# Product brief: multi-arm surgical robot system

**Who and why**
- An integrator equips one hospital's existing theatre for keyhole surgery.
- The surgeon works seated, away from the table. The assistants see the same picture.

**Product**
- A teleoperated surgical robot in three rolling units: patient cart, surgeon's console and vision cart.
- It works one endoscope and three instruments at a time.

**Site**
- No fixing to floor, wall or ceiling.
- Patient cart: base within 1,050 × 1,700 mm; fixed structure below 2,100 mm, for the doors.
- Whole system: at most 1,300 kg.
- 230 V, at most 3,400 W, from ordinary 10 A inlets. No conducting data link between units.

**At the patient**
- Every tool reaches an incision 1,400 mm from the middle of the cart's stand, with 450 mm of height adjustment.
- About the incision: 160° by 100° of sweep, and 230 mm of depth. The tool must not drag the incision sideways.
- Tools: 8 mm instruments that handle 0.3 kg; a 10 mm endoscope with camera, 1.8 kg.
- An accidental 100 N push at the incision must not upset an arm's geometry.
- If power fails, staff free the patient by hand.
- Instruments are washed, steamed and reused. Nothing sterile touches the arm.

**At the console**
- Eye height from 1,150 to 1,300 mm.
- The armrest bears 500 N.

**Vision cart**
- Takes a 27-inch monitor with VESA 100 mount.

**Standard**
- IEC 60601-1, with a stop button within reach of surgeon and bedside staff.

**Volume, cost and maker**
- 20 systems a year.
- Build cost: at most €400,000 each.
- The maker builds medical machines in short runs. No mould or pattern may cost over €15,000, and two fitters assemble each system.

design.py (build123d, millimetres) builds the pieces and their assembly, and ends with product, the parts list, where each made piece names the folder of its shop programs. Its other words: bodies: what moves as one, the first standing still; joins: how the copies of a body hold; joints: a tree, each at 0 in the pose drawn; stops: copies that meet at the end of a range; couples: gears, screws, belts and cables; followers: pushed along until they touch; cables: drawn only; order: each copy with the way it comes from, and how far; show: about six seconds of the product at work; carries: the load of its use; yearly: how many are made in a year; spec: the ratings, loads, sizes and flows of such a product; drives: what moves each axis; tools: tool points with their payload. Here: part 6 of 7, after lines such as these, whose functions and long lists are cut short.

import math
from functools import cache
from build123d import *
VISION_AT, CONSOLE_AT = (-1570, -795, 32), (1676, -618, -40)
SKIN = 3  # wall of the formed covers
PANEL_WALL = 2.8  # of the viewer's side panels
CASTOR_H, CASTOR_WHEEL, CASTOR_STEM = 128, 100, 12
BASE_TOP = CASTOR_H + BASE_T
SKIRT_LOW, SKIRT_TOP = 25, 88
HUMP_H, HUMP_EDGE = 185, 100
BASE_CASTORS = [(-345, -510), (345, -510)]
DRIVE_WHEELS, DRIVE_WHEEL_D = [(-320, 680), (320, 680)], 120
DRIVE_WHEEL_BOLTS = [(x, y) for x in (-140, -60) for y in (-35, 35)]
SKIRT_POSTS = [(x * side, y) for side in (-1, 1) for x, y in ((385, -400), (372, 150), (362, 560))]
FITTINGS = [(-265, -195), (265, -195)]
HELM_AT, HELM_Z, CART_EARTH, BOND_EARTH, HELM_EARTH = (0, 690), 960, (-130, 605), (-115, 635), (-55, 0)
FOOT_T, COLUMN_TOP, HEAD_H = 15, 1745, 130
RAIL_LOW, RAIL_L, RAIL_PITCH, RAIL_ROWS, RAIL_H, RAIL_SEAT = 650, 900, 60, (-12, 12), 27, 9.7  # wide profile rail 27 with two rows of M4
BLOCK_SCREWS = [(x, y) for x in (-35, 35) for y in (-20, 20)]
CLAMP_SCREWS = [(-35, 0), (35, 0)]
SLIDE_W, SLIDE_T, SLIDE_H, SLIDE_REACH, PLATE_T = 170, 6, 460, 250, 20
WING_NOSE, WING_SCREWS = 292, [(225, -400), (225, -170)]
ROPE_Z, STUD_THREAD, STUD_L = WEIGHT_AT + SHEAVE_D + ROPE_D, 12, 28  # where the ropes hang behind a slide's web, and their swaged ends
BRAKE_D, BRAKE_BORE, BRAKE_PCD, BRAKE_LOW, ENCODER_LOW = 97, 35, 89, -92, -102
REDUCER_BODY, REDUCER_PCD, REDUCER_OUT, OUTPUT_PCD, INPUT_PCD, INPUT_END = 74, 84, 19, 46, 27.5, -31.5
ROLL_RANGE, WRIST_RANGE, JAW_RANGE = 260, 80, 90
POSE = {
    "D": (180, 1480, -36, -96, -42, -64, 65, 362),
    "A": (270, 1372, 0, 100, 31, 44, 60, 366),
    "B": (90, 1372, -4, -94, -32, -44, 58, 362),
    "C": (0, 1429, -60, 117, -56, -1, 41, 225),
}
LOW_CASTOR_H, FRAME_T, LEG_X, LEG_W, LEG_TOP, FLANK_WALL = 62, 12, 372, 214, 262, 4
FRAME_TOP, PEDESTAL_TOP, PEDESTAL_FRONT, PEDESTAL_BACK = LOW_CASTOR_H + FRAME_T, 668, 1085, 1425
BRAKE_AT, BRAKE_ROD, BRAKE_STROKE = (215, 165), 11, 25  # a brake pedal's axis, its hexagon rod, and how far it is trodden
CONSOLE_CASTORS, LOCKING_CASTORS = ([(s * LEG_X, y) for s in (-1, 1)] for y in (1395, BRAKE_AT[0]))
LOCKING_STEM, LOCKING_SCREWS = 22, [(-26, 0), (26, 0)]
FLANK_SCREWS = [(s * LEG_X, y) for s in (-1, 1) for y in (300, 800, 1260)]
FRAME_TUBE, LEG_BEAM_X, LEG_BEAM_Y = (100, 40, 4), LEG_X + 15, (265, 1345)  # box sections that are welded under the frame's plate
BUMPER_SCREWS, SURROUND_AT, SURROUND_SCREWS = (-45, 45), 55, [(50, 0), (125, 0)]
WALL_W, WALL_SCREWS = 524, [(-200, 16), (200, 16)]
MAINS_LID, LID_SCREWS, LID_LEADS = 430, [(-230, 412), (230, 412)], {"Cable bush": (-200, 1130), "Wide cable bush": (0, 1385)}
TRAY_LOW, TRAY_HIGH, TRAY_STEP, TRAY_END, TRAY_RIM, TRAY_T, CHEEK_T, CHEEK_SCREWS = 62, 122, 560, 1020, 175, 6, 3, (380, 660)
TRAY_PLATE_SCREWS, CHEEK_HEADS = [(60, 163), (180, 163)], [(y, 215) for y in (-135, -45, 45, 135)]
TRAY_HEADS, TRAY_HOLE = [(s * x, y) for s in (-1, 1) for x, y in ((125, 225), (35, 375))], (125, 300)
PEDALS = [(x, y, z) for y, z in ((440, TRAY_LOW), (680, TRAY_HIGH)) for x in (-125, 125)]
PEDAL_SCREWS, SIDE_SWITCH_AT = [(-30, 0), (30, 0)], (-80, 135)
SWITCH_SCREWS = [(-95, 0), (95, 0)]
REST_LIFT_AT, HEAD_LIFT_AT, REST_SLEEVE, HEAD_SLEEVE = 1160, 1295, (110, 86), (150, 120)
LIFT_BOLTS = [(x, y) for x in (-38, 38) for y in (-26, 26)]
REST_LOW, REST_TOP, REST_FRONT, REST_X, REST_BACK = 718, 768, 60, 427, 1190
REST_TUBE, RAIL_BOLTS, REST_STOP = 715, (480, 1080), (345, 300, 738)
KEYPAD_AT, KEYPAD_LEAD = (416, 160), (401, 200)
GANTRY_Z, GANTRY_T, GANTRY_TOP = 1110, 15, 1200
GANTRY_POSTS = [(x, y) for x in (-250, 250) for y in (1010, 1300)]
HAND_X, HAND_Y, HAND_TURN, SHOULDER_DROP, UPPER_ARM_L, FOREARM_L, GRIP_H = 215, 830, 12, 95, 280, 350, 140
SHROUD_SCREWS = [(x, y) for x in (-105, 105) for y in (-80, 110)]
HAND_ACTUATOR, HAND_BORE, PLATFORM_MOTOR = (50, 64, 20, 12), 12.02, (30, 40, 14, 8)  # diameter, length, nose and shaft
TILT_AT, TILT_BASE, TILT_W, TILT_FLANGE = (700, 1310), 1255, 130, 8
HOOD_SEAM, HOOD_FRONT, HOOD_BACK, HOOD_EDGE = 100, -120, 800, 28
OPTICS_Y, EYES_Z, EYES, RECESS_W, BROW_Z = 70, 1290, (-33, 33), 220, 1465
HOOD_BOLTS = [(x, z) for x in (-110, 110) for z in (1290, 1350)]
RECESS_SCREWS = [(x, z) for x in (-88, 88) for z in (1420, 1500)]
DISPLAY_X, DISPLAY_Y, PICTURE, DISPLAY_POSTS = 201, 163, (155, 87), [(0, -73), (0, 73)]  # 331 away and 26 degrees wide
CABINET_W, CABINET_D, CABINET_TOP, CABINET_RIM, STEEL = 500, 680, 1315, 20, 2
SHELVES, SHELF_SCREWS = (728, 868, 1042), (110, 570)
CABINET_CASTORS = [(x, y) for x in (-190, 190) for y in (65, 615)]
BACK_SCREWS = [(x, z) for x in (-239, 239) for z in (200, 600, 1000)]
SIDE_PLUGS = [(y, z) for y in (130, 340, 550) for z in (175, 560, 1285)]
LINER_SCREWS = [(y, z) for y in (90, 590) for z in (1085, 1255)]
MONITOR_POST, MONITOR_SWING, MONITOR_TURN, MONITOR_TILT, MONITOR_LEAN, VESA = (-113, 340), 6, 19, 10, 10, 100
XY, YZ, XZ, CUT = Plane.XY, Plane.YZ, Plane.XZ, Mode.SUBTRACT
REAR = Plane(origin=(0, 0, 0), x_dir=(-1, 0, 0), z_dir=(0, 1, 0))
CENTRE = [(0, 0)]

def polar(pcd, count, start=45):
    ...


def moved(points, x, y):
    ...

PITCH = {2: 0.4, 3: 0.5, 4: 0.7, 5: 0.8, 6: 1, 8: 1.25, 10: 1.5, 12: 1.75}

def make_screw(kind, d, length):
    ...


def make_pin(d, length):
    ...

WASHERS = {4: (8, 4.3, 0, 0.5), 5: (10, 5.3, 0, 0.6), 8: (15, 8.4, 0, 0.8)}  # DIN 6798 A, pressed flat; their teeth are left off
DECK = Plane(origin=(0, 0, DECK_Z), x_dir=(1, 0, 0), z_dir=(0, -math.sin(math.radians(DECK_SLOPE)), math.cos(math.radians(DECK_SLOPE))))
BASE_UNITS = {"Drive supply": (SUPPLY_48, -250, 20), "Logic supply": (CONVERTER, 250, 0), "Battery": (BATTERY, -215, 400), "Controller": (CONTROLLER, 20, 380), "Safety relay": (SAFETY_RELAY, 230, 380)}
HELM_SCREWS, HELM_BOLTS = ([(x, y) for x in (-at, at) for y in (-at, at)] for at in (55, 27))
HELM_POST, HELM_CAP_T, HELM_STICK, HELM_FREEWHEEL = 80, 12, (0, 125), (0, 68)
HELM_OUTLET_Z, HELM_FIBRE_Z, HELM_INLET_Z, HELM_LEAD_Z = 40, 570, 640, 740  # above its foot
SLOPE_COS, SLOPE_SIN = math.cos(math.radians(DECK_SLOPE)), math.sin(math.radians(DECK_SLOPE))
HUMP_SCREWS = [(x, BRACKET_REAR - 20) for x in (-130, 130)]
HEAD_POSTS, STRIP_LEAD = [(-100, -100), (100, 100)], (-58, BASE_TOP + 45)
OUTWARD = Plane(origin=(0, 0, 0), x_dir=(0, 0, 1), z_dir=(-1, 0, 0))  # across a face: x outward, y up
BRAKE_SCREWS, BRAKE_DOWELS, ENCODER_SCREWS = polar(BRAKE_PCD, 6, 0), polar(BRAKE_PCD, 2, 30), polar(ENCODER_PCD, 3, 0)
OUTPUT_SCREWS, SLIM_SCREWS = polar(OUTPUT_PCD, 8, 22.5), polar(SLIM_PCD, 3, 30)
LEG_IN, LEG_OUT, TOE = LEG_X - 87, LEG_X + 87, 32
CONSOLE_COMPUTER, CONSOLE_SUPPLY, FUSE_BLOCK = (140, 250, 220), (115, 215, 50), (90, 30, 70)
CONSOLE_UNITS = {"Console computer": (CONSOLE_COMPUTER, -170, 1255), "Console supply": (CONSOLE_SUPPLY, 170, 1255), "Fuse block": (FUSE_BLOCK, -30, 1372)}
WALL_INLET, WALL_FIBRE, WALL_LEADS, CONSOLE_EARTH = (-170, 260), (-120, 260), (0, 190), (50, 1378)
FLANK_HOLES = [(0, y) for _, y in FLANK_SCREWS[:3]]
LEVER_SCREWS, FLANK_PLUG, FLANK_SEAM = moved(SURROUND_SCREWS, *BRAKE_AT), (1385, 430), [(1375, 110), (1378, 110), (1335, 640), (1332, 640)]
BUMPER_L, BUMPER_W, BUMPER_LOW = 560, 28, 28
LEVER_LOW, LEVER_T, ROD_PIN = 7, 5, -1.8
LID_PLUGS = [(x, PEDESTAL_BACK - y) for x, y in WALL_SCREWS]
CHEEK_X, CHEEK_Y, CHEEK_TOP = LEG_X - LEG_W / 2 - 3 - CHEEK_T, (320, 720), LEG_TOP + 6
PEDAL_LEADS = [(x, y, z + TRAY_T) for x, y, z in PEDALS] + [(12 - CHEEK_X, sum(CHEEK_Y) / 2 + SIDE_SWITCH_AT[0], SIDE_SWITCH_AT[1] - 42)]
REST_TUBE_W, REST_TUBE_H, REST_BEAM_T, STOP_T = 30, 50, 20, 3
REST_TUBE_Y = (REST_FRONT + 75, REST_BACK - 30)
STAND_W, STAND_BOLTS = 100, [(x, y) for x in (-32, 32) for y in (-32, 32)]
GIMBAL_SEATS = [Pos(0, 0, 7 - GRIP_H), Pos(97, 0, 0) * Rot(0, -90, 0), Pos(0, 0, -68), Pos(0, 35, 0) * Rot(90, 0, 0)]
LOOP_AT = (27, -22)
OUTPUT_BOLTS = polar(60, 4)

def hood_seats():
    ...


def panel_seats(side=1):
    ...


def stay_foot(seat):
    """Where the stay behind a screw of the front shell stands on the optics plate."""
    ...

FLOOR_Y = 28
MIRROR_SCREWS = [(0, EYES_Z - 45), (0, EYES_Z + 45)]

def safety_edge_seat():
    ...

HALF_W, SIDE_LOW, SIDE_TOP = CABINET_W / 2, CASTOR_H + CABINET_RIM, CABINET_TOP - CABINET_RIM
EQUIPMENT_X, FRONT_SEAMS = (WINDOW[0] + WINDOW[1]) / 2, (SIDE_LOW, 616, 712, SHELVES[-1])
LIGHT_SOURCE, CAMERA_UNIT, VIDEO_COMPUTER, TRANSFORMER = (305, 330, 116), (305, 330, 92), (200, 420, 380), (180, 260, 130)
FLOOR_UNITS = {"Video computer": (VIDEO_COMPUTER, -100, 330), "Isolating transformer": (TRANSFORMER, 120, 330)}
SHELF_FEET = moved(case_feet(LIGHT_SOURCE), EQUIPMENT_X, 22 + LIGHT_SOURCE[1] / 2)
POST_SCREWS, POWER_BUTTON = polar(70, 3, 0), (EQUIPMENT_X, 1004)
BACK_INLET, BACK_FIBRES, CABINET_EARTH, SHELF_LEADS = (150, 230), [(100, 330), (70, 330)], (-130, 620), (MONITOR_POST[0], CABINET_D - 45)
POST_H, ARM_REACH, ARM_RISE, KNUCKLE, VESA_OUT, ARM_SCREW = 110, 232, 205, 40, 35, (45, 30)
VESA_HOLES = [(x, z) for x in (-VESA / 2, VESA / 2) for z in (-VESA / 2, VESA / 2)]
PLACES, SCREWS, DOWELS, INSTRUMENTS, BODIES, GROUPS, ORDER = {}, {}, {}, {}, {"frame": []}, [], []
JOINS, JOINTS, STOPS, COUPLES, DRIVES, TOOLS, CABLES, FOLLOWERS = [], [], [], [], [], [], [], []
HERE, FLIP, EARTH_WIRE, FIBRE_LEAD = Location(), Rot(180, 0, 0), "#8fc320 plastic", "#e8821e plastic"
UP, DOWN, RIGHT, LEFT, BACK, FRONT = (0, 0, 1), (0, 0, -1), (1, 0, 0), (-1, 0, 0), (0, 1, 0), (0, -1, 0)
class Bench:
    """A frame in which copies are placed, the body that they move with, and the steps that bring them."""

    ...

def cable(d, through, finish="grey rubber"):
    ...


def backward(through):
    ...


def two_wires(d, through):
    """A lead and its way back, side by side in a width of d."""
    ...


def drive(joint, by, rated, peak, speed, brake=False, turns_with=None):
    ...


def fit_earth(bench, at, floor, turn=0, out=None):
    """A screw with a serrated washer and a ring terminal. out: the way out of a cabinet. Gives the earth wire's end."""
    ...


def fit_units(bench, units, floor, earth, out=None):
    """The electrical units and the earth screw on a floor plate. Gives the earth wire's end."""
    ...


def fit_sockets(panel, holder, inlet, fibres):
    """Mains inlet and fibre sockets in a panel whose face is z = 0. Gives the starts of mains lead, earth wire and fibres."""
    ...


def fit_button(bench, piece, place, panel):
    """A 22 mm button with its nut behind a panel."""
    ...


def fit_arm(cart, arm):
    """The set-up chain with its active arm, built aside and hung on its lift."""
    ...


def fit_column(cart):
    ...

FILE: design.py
def patient_cart():
    cart = Bench(HERE, "frame", ORDER)
    cart.put("Base plate")
    for (x, y), name in zip(DRIVE_WHEELS, ("left wheel", "right wheel")):
        axle = cart.at(Pos(x, y, DRIVE_WHEEL_D / 2) * Rot(0, 0, 180 * (x < 0)))
        parts = axle.unit({"Wheel drive": None, "Drive wheel": name}, way=DOWN, travel=30)
        axle.screws("Cap", 8, 35, DRIVE_WHEEL_BOLTS, BASE_TOP - DRIVE_WHEEL_D / 2)
        axle.joint(name, name, axis=RIGHT)
        drive(name, parts, 25, 60, 600, True)
    earth_screw = fit_units(cart, BASE_UNITS, BASE_TOP, CART_EARTH)
    cart.several("Skirt standoff", [Pos(x, y, CASTOR_H) * FLIP for x, y in SKIRT_POSTS], DOWN, 15)
    skirt = cart.put("Skirt", way=DOWN, travel=100)
    cart.screws("Button", 6, 10, SKIRT_POSTS, SKIRT_TOP - SKIN, under=True)
    for (x, y), name in zip(BASE_CASTORS, ("left castor", "right castor")):
        swivel = cart.at(Pos(x, y, CASTOR_H) * Rot(0, 0, 180))
        swivel.unit({"Heavy castor stem": None, "Heavy castor": name}, way=DOWN, travel=120)
        swivel.joint(name, name, at=(0, 0, -18))
    helm = cart.aside(Pos(*HELM_AT, BASE_TOP))
    post = helm.put("Helm post", Pos(0, 0, 10), weld=helm.put("Helm foot"))
    helm.put("Helm cap", Pos(0, 0, HELM_Z - BASE_TOP), weld=post)
    helm.put("Housing bracket", Pos(*HELM_AT, BASE_TOP).inverse() * DECK.location, FRONT, weld=post)
    helm.inserts("Wide cable bush", post, [(0, 10 + HELM_OUTLET_Z)], HELM_POST / 2, XZ)
    cart.bring(helm, "helm post")
    foot = cart.at(Pos(*HELM_AT, BASE_TOP))
    foot.screws("Cap", 8, 25, HELM_SCREWS, 10)
    bond = [fit_earth(foot, HELM_EARTH, 10, -90), fit_earth(cart, BOND_EARTH, BASE_TOP)]
    cover = cart.put("Base cover", travel=900, glue=skirt)
    deck = cart.at(DECK.location)
    hump = deck.put("Rear housing", way=(0, SLOPE_SIN, SLOPE_COS), travel=900)
    deck.screws("Button", 4, 8, HUMP_SCREWS, HUMP_H)
    for x, y in FITTINGS:
        deck.put("Yellow fitting", Pos(x, y, 0), travel=20, glue=cover)
    grip = cart.aside(Pos(*HELM_AT, HELM_Z))
    grip.put("Helm")
    fit_button(grip, "Emergency stop", Pos(0, 0, 15), 15)
    fit_button(grip, "Joystick", Pos(*HELM_STICK, 15), 15)
    fit_button(grip, "Freewheel knob", Pos(*HELM_FREEWHEEL, 15), 15)
    cart.bring(grip, "helm")
    first, *others = moved(HELM_BOLTS, *HELM_AT)
    cart.put("Lock washer M8", Pos(*first, HELM_Z + 15), travel=10)  # it cuts through the paint and earths the grip
    cart.screws("Cap", 8, 25, [first], HELM_Z + 15 + WASHERS[8][3])
    cart.screws("Cap", 8, 25, others, HELM_Z + 15)
    panel = cart.at(Pos(*HELM_AT, BASE_TOP + 10) * REAR.location * Pos(0, 0, HELM_POST / 2))
    mains, earth, fibre = fit_sockets(panel, post, (0, HELM_INLET_Z), [(0, HELM_FIBRE_Z)])
    panel.inserts("Cable bush", post, [(0, HELM_LEAD_Z)], 0)
    top = fit_column(cart)
    deck.put("Column gasket", way=BACK, travel=200, glue=hump)
    cart.put("Column band", Pos(0, 0, COLUMN_TOP), glue=top)
    head = cart.put("Column head", Pos(0, 0, COLUMN_TOP + FOOT_T))
    cart.screws("Cap", 6, 16, HEAD_POSTS, COLUMN_TOP + FOOT_T + 6)
    cart.put("Column lid", Pos(0, 0, COLUMN_TOP + FOOT_T + HEAD_H - 6), glue=head)
    for arm, (turn, lift, *_) in POSE.items():
        fit_arm(cart, arm)
        slide = cart.at(Rot(0, 0, turn) * Pos(0, 0, lift) * XZ.location, f"{arm} lift")
        slide.put("Wing", way=[(UP, 160), (FRONT, 300)])
        for under in (False, True):
            slide.screws("Button", 4, 8, WING_SCREWS, (SLIDE_W / 2 + 1.5) * (-1 if under else 1), OUTWARD, under)
    for arm, (tool, pushed) in INSTRUMENTS.items():  # they are loaded last, down their cannulas
        Bench(tool.frame, tool.body, cart.steps).bring(tool, f"{arm} instrument", [(RIGHT, 240), (UP, 60)], aside=pushed)
    low, (hx, hy), outlet = BASE_TOP + 20, HELM_AT, BASE_TOP + 10 + HELM_OUTLET_Z

    def down_post(start, x, z):
        return cart.run(((hx + x, hy - 22, start), DOWN), ((hx + x, hy, outlet + 60), DOWN), ((hx + x, hy - 36, outlet + z), FRONT), ((hx + x, hy - 50, outlet + z), FRONT))

    cable(7, mains + down_post(HELM_INLET_Z + 105, -5, 2) + cart.run(((-106, 540, low), FRONT), ((-106, 220, low), FRONT), ((-250, 176, low), FRONT)), "black rubber")
    cable(3, earth + down_post(HELM_INLET_Z + 105, -3, -6) + earth_screw, EARTH_WIRE)
    cable(3, backward(bond[0]) + cart.run(((hx - 72, hy - 36, low - 2), LEFT)) + bond[1], EARTH_WIRE)
    cable(3, fibre + down_post(HELM_FIBRE_Z + 110, 2, -7) + cart.run(((0, 518, low + 15), FRONT)), FIBRE_LEAD)
    cable(5, cart.run(((hx + 4, hy, HELM_Z - 17), DOWN)) + down_post(HELM_Z - 150, 5, 3) + cart.run(((200, 520, low + 20), FRONT), ((230, 446, low + 20), FRONT)))
    cable(4, cart.run(((hx, hy + HELM_STICK[1], HELM_Z - 17), DOWN)) + panel.run(((0, HELM_LEAD_Z, 10), DOWN), ((0, HELM_LEAD_Z, -8), DOWN)) + down_post(HELM_INLET_Z + 195, 6, -3) + cart.run(((30, 518, low + 15), FRONT)))
    for a, b in (((-220, 176), (-215, 235)), ((250, 116), (245, 322)), ((230, 116), (80, 250)), ((207, 380), (120, 380))):
        cable(5, cart.run(((*a, low), (b[0] - a[0], 80, 0)), ((*b, low), (b[0] - a[0], b[1] - a[1], 0))), "red rubber")
    cable(5, cart.run(((-190, 235, low), FRONT), ((-150, 205, low), RIGHT), ((170, 225, low), RIGHT), ((222, 322, low), BACK)), "red rubber")
    cable(5, cart.run(((-165, 235, low + 12), FRONT), ((-130, 200, low + 12), RIGHT), ((200, 190, low + 12), RIGHT), ((270, 116, low), FRONT)), "red rubber")
    for x, y in DRIVE_WHEELS:
        cable(6, cart.run(((20 + x / 6, 518, low + 15), BACK), ((math.copysign(130, x), y, BASE_TOP), DOWN), ((math.copysign(130, x), y, DRIVE_WHEEL_D / 2 + 38), DOWN)))
        s = math.copysign(1, x)  # the Bowden cable of its freewheel clutch
        cable(3, cart.run(((hx + 3 * s, hy + HELM_FREEWHEEL[1], HELM_Z - 17), DOWN)) + panel.run(((3 * s, HELM_LEAD_Z - 2, 10), DOWN), ((3 * s, HELM_LEAD_Z - 2, -8), DOWN)) + down_post(HELM_INLET_Z + 195, 3 * s, 8)
              + cart.run(((100 * s, 610, low + 25), (s, 0.5, 0)), ((137 * s, y, BASE_TOP), DOWN), ((160 * s, y, DRIVE_WHEEL_D / 2 + 50), (s, 0, -0.3))), "black rubber")


def fit_hand(gantry, hand, side, trunk):
    """A hand control: three arm axes and a gimbal of four. trunk: its harness's way to the gantry."""
    turret = gantry.at(Pos(side * HAND_X, HAND_Y, GANTRY_Z) * Rot(0, 0, -side * HAND_TURN))
    shoulder = turret.at(Pos(8, 0, -SHOULDER_DROP) * Plane(origin=(0, 0, 0), x_dir=DOWN, z_dir=RIGHT).location)
    elbow = shoulder.at(Pos(UPPER_ARM_L, 0, 30) * Plane(origin=(0, 0, 0), x_dir=FRONT, z_dir=DOWN).location)
    parent = gantry.body
    for name, seat, piece, place, flat, screw in (("turn", turret.at(Pos(0, 0, GANTRY_T) * FLIP), "Hand turret", FLIP * Pos(0, 0, -GANTRY_T), 0, 27), ("shoulder", shoulder, "Hand upper arm", Pos(0, 0, 14), 270, 22), ("elbow", elbow, "Hand forearm", Pos(0, 0, 18), 180, 28)):
        joint, seat = f"{hand} {name}", seat.at(body=parent)
        drive(joint, seat.unit({"Hand motor": None, "Hand motor shaft": joint}, Rot(0, 0, flat), DOWN, 40), 7.5, 11, 360, True)
        seat.joint(joint, joint, range=[-45, 45])
        seat.put(piece, place, travel=30, body=joint)
        seat.at(Rot(0, 0, flat), joint).screws("Set", 6, 10, [(0, screw)], 0.4 * HAND_ACTUATOR[3] + 10, YZ, deep=10)
        if name == "shoulder":
            shroud = gantry.at(Pos(side * HAND_X, HAND_Y, GANTRY_Z))
            shroud.put("Hand shroud", way=DOWN, travel=400)
            shroud.screws("Tapping", 4.2, 25, SHROUD_SCREWS, GANTRY_T)
        parent = joint
    centre = turret.at(Pos(6, -FOREARM_L, GRIP_H - SHOULDER_DROP - UPPER_ARM_L))
    joints = [f"{hand} {name}" for name in ("platform", "pitch", "yaw", "roll")]
    places = [Rot(0, 0, 180 * (side < 0 and k < 2)) * place for k, place in enumerate(GIMBAL_SEATS)]
    motor = centre.at(places[0], parent).unit({"Platform motor": None, "Platform motor shaft": joints[0]}, way=DOWN, travel=40)
    for k, (joint, piece) in enumerate(zip(joints, ("Gimbal base", "Gimbal elbow", "Gimbal yoke", "Hand grip"))):
        seat, link = centre.at(places[k], parent), centre.aside(body=joint)
        drive(joint, motor, 0.5, 0.8, 480)
        seat.joint(joint, joint, range=[-ROLL_RANGE, ROLL_RANGE] if piece == "Hand grip" else [-90, 90])
        holder = link.put(piece, places[k] * GIMBAL_SEATS[k].inverse(), glue=motor[1])
        if piece != "Hand grip":
            motor = link.at(places[k + 1]).unit({"Gimbal motor": None, "Gimbal motor shaft": joints[k + 1]}, way=DOWN, travel=60)
            JOINS.append([motor[0], holder, "glue"])
        else:
            link.put("Grip sensor", YZ.location * Pos(LOOP_AT[1], 0, -6), [(RIGHT, 30), (UP, 20)], glue=holder)
        seat.bring(link, joint + " link", travel=16)
        parent = joint
    for turn in (0, 180):
        centre.at(Rot(0, turn, 0), parent).put("Finger loop", Pos(*LOOP_AT, 0) * Rot(90, 0, 0), RIGHT, 20, glue=holder)
    # Supply and CAN go from motor to motor.
    turn, upper, fore = (f"{hand} {name}" for name in ("turn", "shoulder", "elbow"))
    platform, pitch, yaw = (centre.at(Rot(0, 0, 180 * (side < 0 and k < 2)), joints[k]) for k in range(3))
    cable(4, trunk + turret.run(((0, 25, 50), FRONT)))
    cable(4, turret.run(((0, 25, 32), BACK)) + gantry.run(((side * HAND_X, HAND_Y + 70, GANTRY_Z + 8), DOWN)) + turret.at(body=turn).run(((-15, 62, -60), DOWN), ((-30, 24, -SHOULDER_DROP), FRONT)))
    loop = shoulder.at(body=turn).run(((0, 25, -15), BACK), ((0, 68, 14), UP))  # slack for the shoulder's swing, inside the shroud
    cable(4, loop + shoulder.at(body=upper).run(((30, 34, 42), (1, -0.7, 0)), ((100, 20, 36), RIGHT), ((UPPER_ARM_L - 90, 24, 32), RIGHT), ((UPPER_ARM_L - 24, 0, 62), RIGHT)))
    two_wires(3, elbow.at(body=upper).run(((-25, 0, -15), LEFT), ((-42, -10, 12), UP)) + elbow.at(body=fore).run(((-10, -21, 32), RIGHT), ((FOREARM_L - 60, -9, 32), RIGHT), ((FOREARM_L - 14, -12, 20), (1, 0, -0.5))))
    two_wires(2.5, platform.at(body=fore).run(((15, 0, -150), RIGHT)) + platform.run(((108, 0, -129), RIGHT), ((135, 0, -100), UP), ((141, 0, -18), UP), ((129, 0, -4), LEFT)))
    two_wires(2.5, platform.run(((129, 0, 4), RIGHT), ((139, 0, 14), UP), ((108, 17, 23), (-1, 0.4, 0))) + pitch.run(((84, 20, -5), DOWN), ((84, 18, -78), DOWN), ((55, 18, -104), LEFT), ((8, 0, -102), LEFT)))
    two_wires(2.5, yaw.at(body=joints[1]).run(((0, 9, -101), (0, 1, -0.3)), ((0, 32, -94), (0, 1, 1))) + yaw.run(((0, 58, -68), (0, 1, 1)), ((0, 72, -40), UP), ((0, 79, -14), UP), ((0, 67, 0), FRONT)))
    two_wires(2, centre.at(body=joints[3]).run(((0, LOOP_AT[1], 3), UP), ((0, LOOP_AT[1] + 10, 11), BACK), ((0, 18, 15), (0, 1, 0.3))) + yaw.run(((0, 50, 20), BACK), ((0, 73, 12), DOWN), ((0, 67, 5), FRONT)))


def fit_viewer(gantry, trunk):
    viewer = gantry.aside(body="viewer tilt")
    optics = viewer.put("Optics plate", XZ.location * Pos(0, 0, -OPTICS_Y - 6))
    cheeks = [viewer.put("Viewer cheek", YZ.location * Pos(0, 0, x), BACK, weld=optics) for x in (-TILT_W / 2 - 6, TILT_W / 2)]
    viewer.put("Viewer back", REAR.location * Pos(0, 0, HOOD_BACK - SKIN - 6), BACK, weld=cheeks)
    axis = viewer.at(Pos(0, *TILT_AT), gantry.body)
    parts = axis.unit({"Tilt drive": None, "Tilt output": "viewer tilt"}, way=DOWN)
    viewer.put("Mirror set", Pos(0, OPTICS_Y + 6, 0), RIGHT, 220)
    viewer.screws("Cap", 4, 16, MIRROR_SCREWS, -OPTICS_Y, XZ)
    for s in (-1, 1):
        viewer.screws("Cap", 5, 12, moved(OUTPUT_BOLTS, *TILT_AT), s * (TILT_W / 2 + 6), YZ, s < 0)
        picture = viewer.at(Pos(s * DISPLAY_X, DISPLAY_Y, EYES_Z) * Rot(0, 0, 90 - 90 * s) * YZ.location)
        picture.several("Display standoff", [Pos(*p, TILT_W / 2 + 6 - DISPLAY_X) for p in DISPLAY_POSTS], travel=15)
        picture.put("Eye display", travel=20)
        picture.screws("Button", 6, 10, DISPLAY_POSTS, 10 + SKIN)
    recess = viewer.put("Face recess", way=FRONT)
    viewer.put("Brow recess", way=FRONT)
    viewer.screws("Tapping", 4.2, 19, RECESS_SCREWS, -OPTICS_Y - 6, XZ, True)
    for x in EYES:
        viewer.put("Eyepiece", Pos(x, FLOOR_Y, EYES_Z) * XZ.location, FRONT, glue=recess)
    viewer.put("Forehead pad", Pos(0, 2, 0) * XZ.location, FRONT, glue=recess)
    feet = [stay_foot(seat) for seat in hood_seats()]
    for foot, piece in zip(feet, ("Lower stay", "Upper stay") * 2):
        viewer.put(piece, foot.location, FRONT)
    viewer.screws("Tapping", 4.2, 19, [(foot.origin.X, foot.origin.Z) for foot in feet], -OPTICS_Y - 6, XZ, True)
    rear = viewer.put("Hood rear", way=BACK, travel=750)
    viewer.screws("Button", 5, 10, HOOD_BOLTS, HOOD_BACK, REAR)
    chin = viewer.at(safety_edge_seat().location)
    chin.put("Safety edge", travel=15, glue=rear)
    front = viewer.put("Hood front", way=FRONT, travel=250)
    for seat in hood_seats():
        viewer.screws("Tapping", 4.2, 16, CENTRE, 0.05, seat)
    for piece, s in (("Right panel", 1), ("Left panel", -1)):
        for seat in panel_seats(s):  # the nuts stand a little proud, and carry the panel
            viewer.inserts("Rivet nut", front if seat.origin.Y < HOOD_SEAM else rear, CENTRE, -PANEL_WALL - 0.1, seat)
        viewer.put(piece, way=(s, 0, 0))
        for seat in panel_seats(s):
            viewer.screws("Button", 4, 12, CENTRE, 0.05, seat)
    gantry.put("Viewer stand", Pos(0, TILT_AT[0], 0))
    gantry.bring(viewer, "viewer")
    gantry.screws("Cap", 8, 160, moved(STAND_BOLTS, 0, TILT_AT[0]), GANTRY_Z, under=True)
    axis.joint("viewer tilt", "viewer tilt", axis=LEFT, range=[-4, 12])
    drive("viewer tilt", parts, 200, 300, 4, True)
    trunk = trunk + gantry.run(((0, TILT_AT[0] + 100, GANTRY_Z + 40), FRONT), ((0, TILT_AT[0] + 58, GANTRY_TOP - 8), UP))
    cable(4, trunk + gantry.run(((0, TILT_AT[0] + 53, TILT_AT[1] - 20), (0, -0.2, 1))), "black rubber")
    trunk += gantry.run(((0, TILT_AT[0] + 58, TILT_AT[1] + 45), UP)) + viewer.run(((0, TILT_AT[0] + 30, TILT_AT[1] + 66), FRONT))
    for s in (-1, 1):
        cable(5, trunk + viewer.run(((40 * s, 490, 1365), FRONT), ((68 * s, 450, 1350), (s, -0.5, 0)), ((s * (DISPLAY_X + 5), DISPLAY_Y + 84, EYES_Z + 30), FRONT)))
        cable(3.2, trunk + viewer.run(((40 * s, 490, 1372), FRONT), ((48 * s, DISPLAY_Y, 1372), FRONT), ((50 * s, OPTICS_Y + 22, EYES_Z + 26), (0, -1, -1)), ((47 * s, OPTICS_Y - 1, EYES_Z + 12), FRONT)))
    cable(3.2, trunk + viewer.run(((0, 490, 1365), (0, -1, -0.3)), ((0, 260, 1200), (0, -1, -0.5))) + chin.run(((0, 0, -16), UP), ((0, 0, 0), UP)))


def console():
    base = Bench(Pos(*CONSOLE_AT[:2], 0) * Rot(0, 0, CONSOLE_AT[2]), "frame", ORDER)
    plate, deep = base.put("Console frame"), FRAME_TUBE[1]
    beams = [base.put("Leg beam", Pos(s * LEG_BEAM_X, 0, LOW_CASTOR_H - deep / 2) * Rot(0, 90 - 90 * s, 0), DOWN, 20, weld=plate) for s in (-1, 1)]
    for y in (REST_LIFT_AT, HEAD_LIFT_AT):
        base.put("Cross beam", Pos(0, y, LOW_CASTOR_H - deep / 2), DOWN, 50, weld=[plate, *beams])
    base.several("Low castor", [Pos(x, y, LOW_CASTOR_H) for x, y in CONSOLE_CASTORS], DOWN, 20)
    locks = {}
    for name, (x, y) in zip(("left brake", "right brake"), LOCKING_CASTORS):
        locks[name] = base.step([base.copy("Locking castor", Pos(x, y, LOW_CASTOR_H)), base.copy("Castor cam", Pos(x, *BRAKE_AT) * YZ.location, name)], DOWN, 130)
        base.screws("Cap", 6, 14, moved(LOCKING_SCREWS, x, y), LOW_CASTOR_H - 4, under=True)
    for s in (-1, 1):
        leg = base.aside(Pos(s * LEG_X, 0, 0))
        flank = leg.put("Console flank" if s > 0 else "Left flank")
        leg.inserts("Hole plug", flank, [FLANK_PLUG], s * LEG_W / 2, YZ, s < 0)
        leg.inserts("Rivet nut", flank, FLANK_HOLES, FRAME_TOP, under=True)
        leg.inserts("Rivet nut", flank, LEVER_SCREWS, s * LEG_W / 2, YZ, s < 0)
        base.bring(leg, flank + " with its nuts")
    base.screws("Cap", 4, 20, FLANK_SCREWS, LOW_CASTOR_H, under=True, deep=deep)
    tray = base.aside()
    floor = tray.put("Pedal tray")
    sides = [tray.at(Pos(0, sum(CHEEK_Y) / 2, 0) * Rot(0, 0, turn)) for turn in (180, 0)]
    cheeks = [side.put("Tray cheek", way=RIGHT, weld=floor) for side in sides]
    for side, cheek in zip(sides, cheeks):
        side.put("Foot rest", Pos(LEG_X - 32, 0, CHEEK_TOP), glue=cheek)
        side.inserts("Clinch nut", cheek, CHEEK_HEADS, CHEEK_X + CHEEK_T, YZ)
        side.screws("Button", 4, 5, CHEEK_HEADS, CHEEK_X, YZ, True)
    tray.screws("Button", 4, 5, TRAY_HEADS, TRAY_LOW + TRAY_T)
    tray.put("Tray strip", Pos(0, 0, TRAY_RIM), travel=20, glue=floor)
    tray.put("Tray plate", way=FRONT, travel=50)
    tray.screws("Button", 4, 8, TRAY_PLATE_SCREWS, TRAY_T + STEEL - TRAY_END, XZ)
    for level in (TRAY_LOW, TRAY_HIGH):
        tray.inserts("Cable bush", floor, [p for p in PEDAL_LEADS if (p[1] < TRAY_STEP) == (level == TRAY_LOW)], level, under=True)
    for (x, y, z), piece in zip(PEDALS, ("Black pedal", "Blue pedal", "Black pedal", "Yellow pedal")):
        tray.put(piece, Pos(x, y, z + TRAY_T))
        tray.screws("Button", 4, 16, moved(PEDAL_SCREWS, x, y), z, under=True)
    switch = tray.at(Pos(-CHEEK_X, sum(CHEEK_Y) / 2 + SIDE_SWITCH_AT[0], SIDE_SWITCH_AT[1]) * YZ.location)
    switch.inserts("Clinch nut", cheeks[0], SWITCH_SCREWS, -CHEEK_T, under=True)
    switch.put("Side switch", travel=30)
    switch.screws("Button", 4, 10, SWITCH_SCREWS, 5)
    base.bring(tray, "pedal tray", FRONT, 1050)
    base.screws("Button", 5, 12, [(s * (LEG_IN + 25), y) for s in (-1, 1) for y in CHEEK_SCREWS], LOW_CASTOR_H - CHEEK_T, under=True)
    for s, (name, lock) in zip((-1, 1), locks.items()):
        base.put("Toe bumper", Pos(s * LEG_X, 0, 0) * (Pos(0, 0, BUMPER_LOW + FRAME_TOP - 1) * Rot(0, 180, 0) if s < 0 else HERE), FRONT, 560)
        base.screws("Button", 5, 40, [(s * LEG_X + x, LOW_CASTOR_H + 5) for x in BUMPER_SCREWS], BUMPER_W - TOE, XZ)
        side = base.at(Pos(s * (LEG_X + LEG_W / 2), *BRAKE_AT) * Plane(origin=(0, 0, 0), x_dir=BACK, z_dir=(s, 0, 0)).location)
        brake = side.aside(body=name)
        rod = brake.put("Brake rod")
        brake.put("Brake lever" if s > 0 else "Left brake lever", travel=10, weld=rod)
        brake.put("Brake surround", way=DOWN, travel=130, body=base.body)
        brake.put("Rod pin", XZ.location * Pos(0, ROD_PIN, -8), FRONT, 20, press=rod)
        side.bring(brake, name + " pedal", travel=130)
        side.screws("Button", 4, 12, SURROUND_SCREWS, 3)
        base.joint(name, name, at=(s * LEG_X, *BRAKE_AT), axis=LEFT, range=[0, BRAKE_STROKE], holds_by=lock)
    lifts = {}
    for name, piece, y, span, force in (("armrest lift", "Armrest", REST_LIFT_AT, [0, 100], 1000), ("working height", "Head", HEAD_LIFT_AT, [-250, 50], 2500)):
        drive(name, base.unit({f"{piece} lift sleeve": None, f"{piece} lift ram": name}, Pos(0, y, 0)), force, 1.2 * force, 12, True)
        base.screws("Cap", 8, 25, moved(LIFT_BOLTS, 0, y), LOW_CASTOR_H, under=True, deep=deep)
        base.joint(name, name, "slide", (0, y, 500), range=span)
        lifts[piece] = base.at(body=name)
    earth_screw = fit_units(base, CONSOLE_UNITS, FRAME_TOP, CONSOLE_EARTH)
    front, rear = base.at(Pos(0, PEDESTAL_FRONT, 0)), base.at(Pos(0, PEDESTAL_BACK, 0) * Rot(0, 0, 180))
    wall = front.put("Pedestal wall", travel=620)
    front.screws("Button", 5, 10, WALL_SCREWS, FRAME_TOP + STEEL)
    front.inserts("Wide cable bush", wall, [WALL_LEADS], 0, XZ)
    roof = base.aside()
    lid = roof.put("Mains lid")
    roof.inserts("Clinch nut", lid, LID_SCREWS, -PEDESTAL_FRONT - 2 * STEEL, XZ, True)
    roof.inserts("Clinch nut", lid, LID_SCREWS, 2 * STEEL - PEDESTAL_BACK, XZ)
    for piece, at in LID_LEADS.items():
        roof.inserts(piece, lid, [at], MAINS_LID)
    base.bring(roof, "mains lid", travel=730)
    front.screws("Button", 4, 8, LID_SCREWS, 0, XZ)
    front.put("Knee panel", XZ.location, FRONT, glue=wall)
    back = rear.put("Pedestal back", way=FRONT)
    rear.bonded(5, 10, WALL_SCREWS, FRAME_TOP + STEEL, deep=PEDESTAL_TOP - FRAME_TOP)
    rear.bonded(4, 8, LID_SCREWS, 0, XZ)
    base.several("Hole plug", [Pos(*p, MAINS_LID) for p in LID_PLUGS], [(UP, 20), (FRONT, 60), (UP, 250)], press=lid)
    mains, earth, fibre = fit_sockets(rear.at(XZ.location), back, WALL_INLET, [WALL_FIBRE])

    rest = lifts["Armrest"].aside()
    beam_plate = rest.put("Rest beam", Pos(0, REST_LIFT_AT, REST_TUBE - REST_BEAM_T))
    tubes = [rest.put("Rest side tube", Pos(s * REST_X, 0, REST_TUBE), weld=beam_plate) for s in (-1, 1)]
    rest.put("Rest front tube", Pos(0, REST_TUBE_Y[0] + 20, REST_TUBE), weld=tubes)
    button = rest.at(Pos(*REST_STOP))
    button.put("Stop bracket", way=DOWN, weld=tubes[1])
    shell = rest.put("Armrest")
    rest.put("Arm pad", glue=shell)
    for piece, s in (("Setting keypad", -1), ("Start keypad", 1)):
        rest.put(piece, Pos(s * KEYPAD_AT[0], KEYPAD_AT[1], REST_TOP), travel=10, glue=shell)
    rest.several("Side rail", [Pos(s * REST_X, 0, REST_TOP) * YZ.location for s in (-1, 1)])
    rest.screws("Cap", 6, 70, [(s * REST_X, y) for s in (-1, 1) for y in RAIL_BOLTS], REST_TUBE, under=True)
    fit_button(button, "Emergency stop", HERE, STOP_T)
    base.bring(rest, "armrest")
    lifts["Armrest"].screws("Cap", 8, 35, moved(LIFT_BOLTS, 0, REST_LIFT_AT), REST_TUBE)

    gantry = lifts["Head"].aside()
    gantry.put("Gantry apron", way=DOWN, weld=gantry.put("Gantry plate", Pos(0, 0, GANTRY_Z)))
    trunk = base.run(((-170, 1330, FRAME_TOP + CONSOLE_COMPUTER[2]), UP), ((-45, 1385, MAINS_LID - 55), (1, 0, 0.5)), ((*LID_LEADS["Wide cable bush"], MAINS_LID), UP), ((120, 1372, 560), UP)) + gantry.run(((120, 1340, GANTRY_Z + GANTRY_T), UP), ((60, 1200, GANTRY_Z + 40), FRONT))
    for hand, s in (("left hand", -1), ("right hand", 1)):
        fit_hand(gantry, hand, s, trunk)
    base.bring(gantry, "gantry", travel=400)
    gantry = lifts["Head"]
    gantry.screws("Cap", 8, 30, moved(LIFT_BOLTS, 0, HEAD_LIFT_AT), GANTRY_Z + GANTRY_T)
    gantry.several("Gantry standoff", [Pos(x, y, GANTRY_Z + GANTRY_T) for x, y in GANTRY_POSTS], travel=15)
    gantry.put("Gantry cover")
    gantry.screws("Button", 6, 10, GANTRY_POSTS, GANTRY_TOP)
    fit_viewer(gantry, trunk)
    for x, y, z in PEDAL_LEADS:
        under = (TRAY_LOW if y < TRAY_STEP else TRAY_HIGH) - 14
        cable(4, base.run(((x, y, z), DOWN), ((x, y, under + 14), DOWN), ((0.95 * x, y + 25, under), BACK), ((0.7 * x, y + 150, under), BACK), ((0, TRAY_END + 2, TRAY_HIGH - 12), (0, 1, 0.3)), ((0, 1052, 150), UP),
                          ((WALL_LEADS[0], PEDESTAL_FRONT - 6, WALL_LEADS[1]), BACK), ((-30, 1105, 190), LEFT), ((-110, 1130, 190), BACK)), "black rubber")
    for x, y in ((-55, REST_LIFT_AT), (-75, HEAD_LIFT_AT)):
        cable(5, base.run(((-100, y, 150), RIGHT), ((x, y, 150), RIGHT)), "black rubber")
    cable(6, mains + base.run(((180, 1372, 215), DOWN), ((185, 1398, 135), DOWN), ((185, 1372, FRAME_TOP + 22), FRONT)), "black rubber")
    cable(3, earth + base.run(((160, 1374, 222), DOWN), ((100, 1378, FRAME_TOP + 25), DOWN)) + earth_screw, EARTH_WIRE)
    cable(3, fibre + base.run(((85, 1372, WALL_FIBRE[1]), LEFT), ((-100, 1368, WALL_FIBRE[1]), LEFT)), FIBRE_LEAD)
    cable(5, base.run(((150, 1370, FRAME_TOP + 22), BACK), ((70, 1410, FRAME_TOP + 28), LEFT), ((-12, 1395, FRAME_TOP + 28), (-0.5, -1, 0))), "red rubber")
    cable(7, base.run(((-48, 1395, FRAME_TOP + 28), (-0.5, 1, 0)), ((-100, 1412, FRAME_TOP + 50), (-1, 0, 0.5)), ((-150, 1388, FRAME_TOP + 72), FRONT)), "red rubber")
    (x, y), rest = KEYPAD_LEAD, lifts["Armrest"]
    down = rest.run(((-225, 1100, 660), DOWN)) + base.run(((*LID_LEADS["Cable bush"], MAINS_LID), DOWN), ((-170, 1219, FRAME_TOP + CONSOLE_COMPUTER[2]), DOWN))
    along_tube = {s: rest.run(((s * x, 620, REST_TUBE + 15), BACK), ((s * x, 1040, REST_TUBE + 15), BACK), ((s * (x - 4), 1078, REST_TUBE - 8), (-0.4 * s, 1, -0.4)), ((s * 330, 1098, REST_TUBE - 10), (-s, 0, 0))) for s in (-1, 1)}
    along_tube[1] += rest.run(((-180, 1098, REST_TUBE - 10), LEFT))
    cable(4, button.run(((0, 0, -32), DOWN), ((20, 30, -48), (1, 1, 0)), ((55, 100, -22), (0, 1, 0.4))) + along_tube[1] + down)
    for s in (-1, 1):
        cable(3.2, rest.run(((s * x, y, REST_TOP), DOWN), ((s * x, y + 30, REST_TUBE + 24), BACK)) + along_tube[s] + down)

def vision_cart():
    cart = Bench(Pos(*VISION_AT[:2], 0) * Rot(0, 0, VISION_AT[2]), "frame", ORDER)
    floor = cart.put("Cabinet floor")
    sides = [cart.put(piece, weld=floor) for piece in ("Left side", "Right side")]
    panels = [cart.put(piece, way=FRONT, weld=sides[1]) for piece in ("Vent panel", "Slot panel", "Window panel")]
    cart.put("Window bezel", way=BACK, travel=CABINET_D, glue=panels[2])
    for s, side in zip((-1, 1), sides):
        cart.inserts("Clinch nut", side, [p for p in BACK_SCREWS if p[0] * s > 0], STEEL - CABINET_D, XZ)
    for z in SHELVES:
        shelf = cart.aside(Pos(0, 0, z))
        plate = shelf.put("Shelf")
        shelf.inserts("Wide cable bush", plate, [SHELF_LEADS], 0)
        for s in (-1, 1):
            shelf.inserts("Clinch nut", plate, [(y, -13) for y in SHELF_SCREWS], s * (HALF_W - 2 * STEEL), YZ, s > 0)
        cart.bring(shelf, plate + " with its nuts", travel=CABINET_TOP + 30 - z)
        cart.screws("Button", 4, 6, [(y, z - 13) for y in SHELF_SCREWS], -HALF_W, YZ, True)
        cart.bonded(4, 6, [(y, z - 13) for y in SHELF_SCREWS[::-1]], HALF_W, YZ)
    for y, z in LINER_SCREWS:
        cart.put("Liner post", YZ.location * Pos(y, z, HALF_W - CABINET_RIM + STEEL), LEFT, 30, weld=sides[1])
    cart.put("Cabinet top", weld=sides)
    for s, side in zip((-1, 1), sides):
        cart.inserts("Hole plug", side, SIDE_PLUGS, s * HALF_W, YZ, s < 0)
    cart.several("Castor", [Pos(x, y, CASTOR_H) for x, y in CABINET_CASTORS], DOWN, 30)
    cart.put("Corner strip", way=FRONT, glue=[sides[0], *panels])
    cart.put("Side strip", way=LEFT, travel=10, glue=sides[0])
    cart.put("Slot pocket", way=BACK, travel=CABINET_D, glue=panels[1])
    fit_button(cart, "Power button", XZ.location * Pos(*POWER_BUTTON, 0), STEEL)
    out = (BACK, CABINET_D)
    for z, piece in zip(SHELVES[1::-1], ("Camera unit", "Light source")):
        shelf = cart.at(Pos(0, 0, z))
        shelf.put(piece, Pos(EQUIPMENT_X, 22 + LIGHT_SOURCE[1] / 2, 0), [(UP, 3), out])
        shelf.screws("Button", 4, 10, SHELF_FEET, -STEEL, under=True, then=out)
    cart.put("Light port", Pos(EQUIPMENT_X + 42, 22, SHELVES[0] + 70) * XZ.location, FRONT, 60)
    earth_screw = fit_units(cart, FLOOR_UNITS, SIDE_LOW, CABINET_EARTH, out)
    cart.put("Bay liner", YZ.location * Pos(0, 0, HALF_W - CABINET_RIM), [(LEFT, 50), out])
    cart.screws("Button", 4, 10, LINER_SCREWS, HALF_W - CABINET_RIM, YZ, True)
    back = cart.at(Pos(0, CABINET_D, 0) * REAR.location)
    cover = back.put("Cabinet back")
    back.bonded(4, 6, BACK_SCREWS, STEEL)
    mains, earth, *fibres = fit_sockets(back.at(Pos(0, 0, STEEL)), cover, BACK_INLET, BACK_FIBRES)
    post = cart.at(Pos(*MONITOR_POST, CABINET_TOP))
    arm = post.at(Pos(0, 0, POST_H) * Rot(0, 0, MONITOR_SWING), "monitor swing")
    knuckle = arm.at(Pos(ARM_REACH, 0, ARM_RISE) * Rot(0, 0, MONITOR_TURN - MONITOR_SWING), "monitor turn")
    screen = knuckle.at(Pos(0, -KNUCKLE, 30) * Rot(MONITOR_TILT, 0, 0), "monitor tilt")
    parts = post.step([bench.copy(piece) for bench, piece in ((post, "Monitor post"), (arm, "Monitor arm"), (knuckle, "Monitor knuckle"), (screen, "Monitor bracket"))])
    post.screws("Button", 6, 10, POST_SCREWS, -STEEL, under=True, deep=30, then=out)
    screen.unit({"Monitor": None, "Monitor screen": None}, Pos(0, -VESA_OUT, 0), FRONT)
    screen.screws("Cap", 4, 12, VESA_HOLES, VESA_OUT - 4, XZ, True)
    for k, (on, bench, axis, span) in enumerate(((post, arm, UP, [-90, 90]), (arm, knuckle, UP, [-20, 60]), (knuckle, screen, RIGHT, [-MONITOR_TILT - MONITOR_LEAN, 6]))):
        bench.at(body=on.body).joint(bench.body, bench.body, axis=axis, range=span, holds_by=parts[k:k + 2])
    x, rear = SHELF_LEADS
    cable(6, cart.run(((x, 548, 270), BACK), ((x, rear, 400), UP), ((x, rear, SHELVES[-1] + 5), UP), ((x - 110, rear - 30, SHELVES[-1] + 70), UP), ((x - 110, 480, SIDE_TOP), FRONT), ((*MONITOR_POST, CABINET_TOP), UP), ((*MONITOR_POST, CABINET_TOP + POST_H + 30), UP)))
    for z in SHELVES[:2]:
        cable(6, cart.run(((135, 468, SIDE_LOW + 45), BACK), ((x + 6, rear, 500), UP), ((x + 6, rear, z + 8), UP), ((EQUIPMENT_X, 360, z + 38), FRONT)), "black rubber")
    cable(4, cart.run(((POWER_BUTTON[0], 28, POWER_BUTTON[1]), BACK), ((x - 6, rear - 60, POWER_BUTTON[1]), BACK), ((x - 6, rear, SHELVES[1] + 40), DOWN), ((x - 6, rear, 400), DOWN), ((x - 6, 548, 270), FRONT)))
    cable(6, cart.run(((100, 468, SIDE_LOW + 45), BACK), ((60, 590, 230), LEFT), ((-50, 548, 270), FRONT)), "black rubber")
    cable(7, mains + cart.run(((0, 600, 210), RIGHT), ((110, 468, SIDE_LOW + 45), FRONT)), "black rubber")
    cable(3, earth + cart.run(((-85, CABINET_EARTH[1], SIDE_LOW + 25), DOWN)) + earth_screw, EARTH_WIRE)
    for k, fibre in enumerate(fibres):
        cable(3, fibre + cart.run(((-90 + 20 * k, 548, 270), FRONT)), FIBRE_LEAD)


# The four arms share one room: before a set-up joint runs through its whole range, these others make way.
CLEAR = {
    "A elbow": {"A shoulder": -60, "A swivel": 20, "A yaw": -90, "A pitch": -30, "D lift": -250},
    "A shoulder": {"A lift": -150, "A elbow": -180, "A swivel": 90, "A pitch": -30, "B shoulder": 50, "C shoulder": 60},
    "A swivel": {"A lift": -300, "A shoulder": -30, "A elbow": -110, "A yaw": -120, "A pitch": -30},
    "B elbow": {"B shoulder": 60, "B swivel": -30, "B yaw": -40, "B pitch": -30, "D lift": -350},
    "B lift": {"D shoulder": 80},
    "B shoulder": {"B elbow": 200, "B swivel": 20, "D lift": -250},
    "B swivel": {"A elbow": -240, "B lift": -300, "B shoulder": -80, "B elbow": 70, "C swivel": -80, "D elbow": 180},
    "C elbow": {"A lift": -300, "A shoulder": 80, "A swivel": -120, "B shoulder": 40, "B elbow": 10, "C lift": 100, "C shoulder": 20, "C swivel": 70, "C yaw": -80, "D lift": -350},
    "C lift": {"B elbow": 10},
    "C shoulder": {"A lift": -50, "A shoulder": 10, "A elbow": -220, "B lift": -150, "B shoulder": 20, "B swivel": 140, "C lift": 100, "C elbow": -130, "C yaw": -80, "C pitch": 10},
    "C swivel": {"A elbow": -220, "B shoulder": 60, "B elbow": 160, "C shoulder": 50, "C elbow": -100, "D lift": -50, "D shoulder": 10, "D elbow": 90, "D swivel": -50},
    "D elbow": {"B elbow": 10, "B swivel": 20, "D lift": 50, "D shoulder": 80, "D swivel": -10, "D yaw": 110, "D pitch": 20},
    "D shoulder": {"A swivel": -40, "D lift": 50, "D elbow": 210},
    "D swivel": {"D shoulder": 60, "D elbow": 90, "D yaw": 120},
}

patient_cart()
console()
vision_cart()


def copies(piece, shape):
    return [place * shape for place in PLACES[piece]]


def screw_copies(piece):
    return copies(piece, make_screw(*SCREWS[piece]))


def dowel_copies(piece):
    return copies(piece, make_pin(*DOWELS[piece]))


# ---------------------------------------------------------------- pieces

S235, DC01, SS316, POM = "mild steel S235", "steel DC01", "stainless steel 316", "acetal (POM)"
SPRING_STRIP = "stainless spring steel 301"
ALU, SHEET_ALU, CAST = "aluminium 6061-T6", "aluminium 5052-H32", "aluminium A356"
WHITE, GREY = "#efeeeb paint", "#74777f paint"
WHEEL_DRIVE = "wheel drive 48 V 250 W with gear motor, brake, cable-worked freewheel clutch and 120 mm polyurethane wheel"
HEAVY_CASTOR = "heavy-duty twin-wheel swivel castor 100 in steel and polyurethane, M12 stem, 400 kg"
LOCKING_CASTOR = "central-lock twin-wheel castor 50 with total brake, 22 mm stem and cam for an 11 mm hexagon rod, 150 kg"
LIFT_GUIDE = "wide profile rail 27, 900 long, with two carriages and a spring-applied 24 V rail brake, 1200 N"
PULLEY_BLOCK = "upright pulley block 65 mm for two 3 mm ropes, with absolute encoder"
PIVOT_BEARING = "double-row angular-contact ball bearing 3208-2Z, 40 x 80 x 30.2"
LINK_BEARING = "angular-contact ball bearing 71905, 25 x 42 x 9, 25 degrees, static rating 5.1 kN, of a pair ground for preload"
PIVOT_BRAKE = "spring-applied six-disc friction brake 120 N m, 24 V 18 W with overexcitation, bore 35, 97 x 64"
PIVOT_ENCODER = "absolute ring encoder 78 mm, bore 35, 19 bit, CAN"
KNEE_ENCODER = "absolute ring encoder 56 mm with read head, 19 bit, CAN, 9 to 60 V"
FRAMELESS = "frameless torque motor 70 x 10, bore 40, 0.75 N m, 48 V"
REDUCER = "strain wave reducer, size 20 with a hollow shaft and a 34 H7 centring recess in its output, 100 to 1, 40 N m, bore 21"
SLIM_BRAKE = "slim spring-applied brake 1.2 N m, 48 V 7 W, bore 40, 86 x 16"
RING_ENCODER = "multi-turn absolute ring encoder 86 mm, bore 40, 20 bit"
MINI_GUIDE = "profile rail and carriage miniature 12, long, stainless, 310 long, 3.72 kN"
SCREW_DRIVE = "ball screw 8 x 5 on a brushless servo motor 48 V 50 W with brake and multi-turn absolute encoder"
INSTRUMENT_MOTOR = "servo gear motor 16 mm, 48 V 10 W, 44 to 1, 0.2 N m, with slotted shaft, absolute encoder and driver"
CAPSTAN_BEARING = "stainless ball bearing 6700-2RS, 10 x 15 x 4"
TOP_RACE, ROLL_RACE = (f"stainless ball bearing {size}, with grease for steam" for size in ("684-2RS, 4 x 9 x 4", "688-2RS, 8 x 16 x 5"))
SCOPE_DRIVE = "hollow-shaft servo actuator 42 mm, bore 26 with two drive notches, 48 V, 0.8 N m, with driver"
REST_LIFT, HEAD_LIFT = (f"linear actuator, lifting column with 24 V gear motor and absolute encoder, {size}, self-locking" for size in ("1000 N, stroke 100", "2500 N, stroke 300"))
HAND_MOTOR = "servo actuator 50 mm, 24 V 60 W, 7.5 N m: strain wave gear, crossed-roller output bearing for 25 N m of tilt, torque sensor, brake, encoder and driver"
GIMBAL_DRIVE = "servo gear motor 22 mm, 24 V 6 W, 0.5 N m, with encoder and driver"
PLATFORM_DRIVE = "servo actuator 30 mm, 24 V 6 W, 0.5 N m: strain wave gear, crossed-roller output bearing for 4 N m of tilt, encoder and driver"
TILT_DRIVE = "worm gear motor 24 V, 200 N m, self-locking, with absolute encoder and two output flanges"
LIGHT, SCREEN = "LED light source 230 V 300 W", "27-inch medical touch monitor, 24 V 60 W, VESA 100"
MONITOR_ARM = "monitor arm on a post with friction joints, VESA 100, 12 kg"


def made(material, finish, folder=None):
    return {"material": material, "finish": finish, "folder": folder}


def bought(name, grams, finish="steel", material="steel", threads=(), **more):
    return {"bought": name, "grams": grams, "finish": finish, "material": material, **({"threads": threads} if threads else {}), **more}


def thread(outer, d, start, end, pitch=None):
    return {"male": outer, "d": d, "pitch": pitch or PITCH[d], "from": list(start), "to": list(end)}


def male(d, start, end, pitch=None):
    return [thread(True, d, (0, 0, start), (0, 0, end), pitch)]


def female(d, points, start, end):
    return [thread(False, d, (*p, start), (*p, end)) for p in points]


def unit(name, grams, finish="aluminium", threads=()):
    return bought(name, grams, finish, "aluminium", threads)


def pedal(finish):
    return bought("sealed foot switch 24 V, 110 x 124", 420, finish, "PA6", female(4, PEDAL_SCREWS, 0, 12))


PIECES = {
    "Base plate": made(S235, GREY),
    "Weight well": made(S235, GREY),
    "Castor": bought("twin-wheel medical castor 100, M12 stem, brake, 200 kg", 900, "#b9b9b6 plastic", "PA6", male(12, 0, 12)),
    "Heavy castor": bought(HEAVY_CASTOR, 2080, "#b9b9b6 paint"),
    "Heavy castor stem": bought(HEAVY_CASTOR, 120, threads=male(12, 0, 12)),
    "Wheel drive": bought(WHEEL_DRIVE, 6500, "black paint", threads=female(8, DRIVE_WHEEL_BOLTS, 68, 50)),
    "Drive wheel": bought(WHEEL_DRIVE, 1800, "grey rubber"),
    "Skirt standoff": bought("hexagon standoff M6 x 40, male and female, with spigot 8 x 3", 27, threads=male(6, 0, -10) + female(6, CENTRE, 43, 29)),
    "Skirt": made("ABS", "#6f717a paint"),
    "Base cover": made("ABS", WHITE),
    "Rear housing": made("ABS", "#85888d paint"),
    "Column gasket": made("rubber EPDM", "grey rubber"),
    "Yellow fitting": made("ABS", "#e3a21c plastic"),
    "Drive supply": unit("medical power supply 48 V 1000 W", 1900),
    "Logic supply": unit("DC converter 48 V to 24 V 350 W", 900),
    "Battery": unit("battery pack 48 V 9 Ah with charger, protection, thermistor and 30 A fuse", 11000, "black plastic"),
    "Controller": unit("real-time controller 24 V with four CAN ports, fused outputs for arms, brakes and wheel drives, and fibre link", 3500),
    "Safety relay": unit("two-channel safety relay 24 V with contactor 48 V 30 A", 450, "yellow plastic"),
    "Helm foot": made(SHEET_ALU, WHITE),
    "Helm post": made(ALU, WHITE),
    "Helm cap": made(SHEET_ALU, WHITE),
    "Housing bracket": made(SHEET_ALU, WHITE),
    "Helm": made(SHEET_ALU, WHITE),
    "Joystick": bought("Hall-effect thumb joystick with enable button, M22 x 1, 24 V", 45, "black plastic", "PA6", male(22, 0, -22, 1)),
    "Freewheel knob": bought("twist-lock pull control for two Bowden cables, M22 x 1", 90, "yellow plastic", "PA6", male(22, 0, -22, 1)),
    "Emergency stop": bought("mushroom stop switch for thick panels, M22 x 1, twist release, two break contacts 24 V 6 A", 50, "red plastic", "PA6", male(22, 0, -22, 1)),
    "Button nut": bought("ring nut M22 x 1", 2, "black plastic", "PA6", [thread(False, 22, (0, 0, 0), (0, 0, 5), 1)]),
    "Fibre socket": bought("LC duplex fibre adapter, snap-in, 2 mm panel", 4, "#2c4fae plastic", "PBT-GF30"),
    "Ring terminal": bought("crimp ring terminal M5, 1.5-2.5 mm2", 0.8, "tin", "copper"),
    "Lock washer M4": bought("serrated lock washer DIN 6798 A 4.3", 0.14, "zinc steel", "spring steel"),
    "Lock washer M5": bought("serrated lock washer DIN 6798 A 5.3", 0.28, "zinc steel", "spring steel"),
    "Lock washer M8": bought("serrated lock washer DIN 6798 A 8.4", 0.8, "zinc steel", "spring steel"),
    "Cable bush": bought("nylon snap bush for a 14 mm hole", 0.4, "black plastic", "PA6"),
    "Wide cable bush": bought("nylon snap bush for a 25 mm hole", 0.8, "black plastic", "PA6"),
    "Hole plug": bought("nylon hole plug for a 12 mm hole", 0.4, "white plastic", "PA6"),
    "Rivet nut": bought("blind rivet nut M4, reduced head, wall 2 to 4.5", 1.2, "zinc steel", threads=female(4, CENTRE, 0, -10)),
    "Clinch nut": {"bought": "CLINCH M4"},
    "Column foot": made(S235, WHITE),
    "Column core": made(S235, WHITE),
    "Column top": made(S235, WHITE),
    "Corner post": made(S235, WHITE),
    "Weight guide": made("aluminium 6063-T6", "aluminium"),
    "Counterweight": made(S235, "zinc steel"),
    "Long counterweight": made(S235, "zinc steel"),
    "Glide button": bought("acetal glide button 12 x 1.2 with ribbed stem for a 6.5 mm hole", 0.45, "white plastic", POM),
    "Lift rail": bought(LIFT_GUIDE, 4200),
    "Lift block": bought(LIFT_GUIDE, 480, threads=female(6, BLOCK_SCREWS, RAIL_H, RAIL_H - 9)),
    "Rail clamp": bought(LIFT_GUIDE, 600, "black paint", threads=female(6, CLAMP_SCREWS, RAIL_H, RAIL_H - 9)),
    "Lift buffer": bought("stop block with polyurethane buffer 16 x 30, 80 Shore A, 5.4 J in 10 mm", 95, "black paint"),
    "Lift slide": made(SHEET_ALU, GREY),
    "Rope anchor": made(S235, "zinc steel"),
    "Rope stud": bought("swivelling swage stud M5 for 3 mm rope, stainless, 6 kN", 8, "stainless steel", threads=male(5, 0, -STUD_THREAD)),
    "Shoulder plate": made(SHEET_ALU, GREY),
    "Outrigger plate": made(SHEET_ALU, GREY),
    "Outrigger box": made(SHEET_ALU, GREY),
    "Wing": made(SHEET_ALU, WHITE),
    "Sheave block": bought(PULLEY_BLOCK, 260),
    "Sheave": bought(PULLEY_BLOCK, 190, "aluminium", "aluminium"),
    "Column strip": made("stainless steel 304", "#08080a paint"),
    "Column collar": made(SHEET_ALU, WHITE),
    "Column band": made("rubber", "black rubber"),
    "Column head": made("PA12", WHITE),
    "Column lid": made("ABS", "#55565c plastic"),
    "Shoulder barrel": made(ALU, WHITE),
    "Hanger barrel": made(ALU, WHITE),
    "Inner link": made(CAST, WHITE),
    "Camera link": made(CAST, WHITE),
    "Link hatch": made("PA12", WHITE),
    "Outer link": made(CAST, WHITE),
    "Neck": made(CAST, WHITE),
    "Low neck": made(CAST, WHITE),
    "Head plate": made(ALU, WHITE),
    "Head wedge": made(ALU, WHITE),
    "Head hood": made("PA12", WHITE),
    "White cap": made(POM, "#eeedea plastic", "cap"),
    "Grey cap": made(POM, "#9a9cb0 plastic", "cap"),
    "Pivot housing": made(ALU, "aluminium"),
    "Shoulder housing": made("aluminium 7075-T6", "aluminium"),
    "Pivot shaft": made("steel C45", "blackened steel"),
    "Pivot bearing outer ring": bought(PIVOT_BEARING, 380),
    "Pivot bearing inner ring": bought(PIVOT_BEARING, 260),
    "Pivot circlip": bought("shaft circlip DIN 471 40 x 1.75", 7, "blackened steel", "spring steel", flexible=True),
    "Pivot key": bought("parallel key DIN 6885 A 10 x 8 x 40", 24),
    "Stop pin": bought("hardened dowel pin 8 m6 x 24, steel, ISO 8734", 9.5, "ground steel", "hardened steel, 60 HRC"),
    "Pivot brake": bought(PIVOT_BRAKE, 1600, "black paint", threads=female(3, ENCODER_SCREWS, BRAKE_LOW, BRAKE_LOW + 8)),
    "Pivot brake hub": bought(PIVOT_BRAKE, 750),
    "Pivot encoder": bought(PIVOT_ENCODER, 50, "black plastic", "PBT-GF30"),
    "Pivot encoder ring": bought(PIVOT_ENCODER, 50),
    "Yaw mount": made(ALU, WHITE),
    "Yaw cover": made("PA12", WHITE),
    "Yaw lid": made("PA12", WHITE),
    "Motor housing": made(ALU, "aluminium"),
    "Stator": bought(FRAMELESS, 160, "copper"),
    "Rotor": bought(FRAMELESS, 58, "nickel"),
    "Rotor shaft": made("aluminium 7075-T6", "aluminium"),
    "Reducer housing": bought(REDUCER, 938, "grey steel"),
    "Reducer output": bought(REDUCER, 276, threads=female(4, OUTPUT_SCREWS, REDUCER_OUT, REDUCER_OUT - 6)),
    "Reducer input": bought(REDUCER, 90, threads=female(3, polar(INPUT_PCD, 6, 0), INPUT_END, INPUT_END + 4.5)),
    "Drive brake": bought(SLIM_BRAKE, 300, "black paint"),
    "Drive brake hub": bought(SLIM_BRAKE, 45),
    "Drive encoder": bought(RING_ENCODER, 35, "green plastic", "PBT-GF30"),
    "Drive encoder ring": bought(RING_ENCODER, 22),
    "Servo board": made("FR4", "green"),
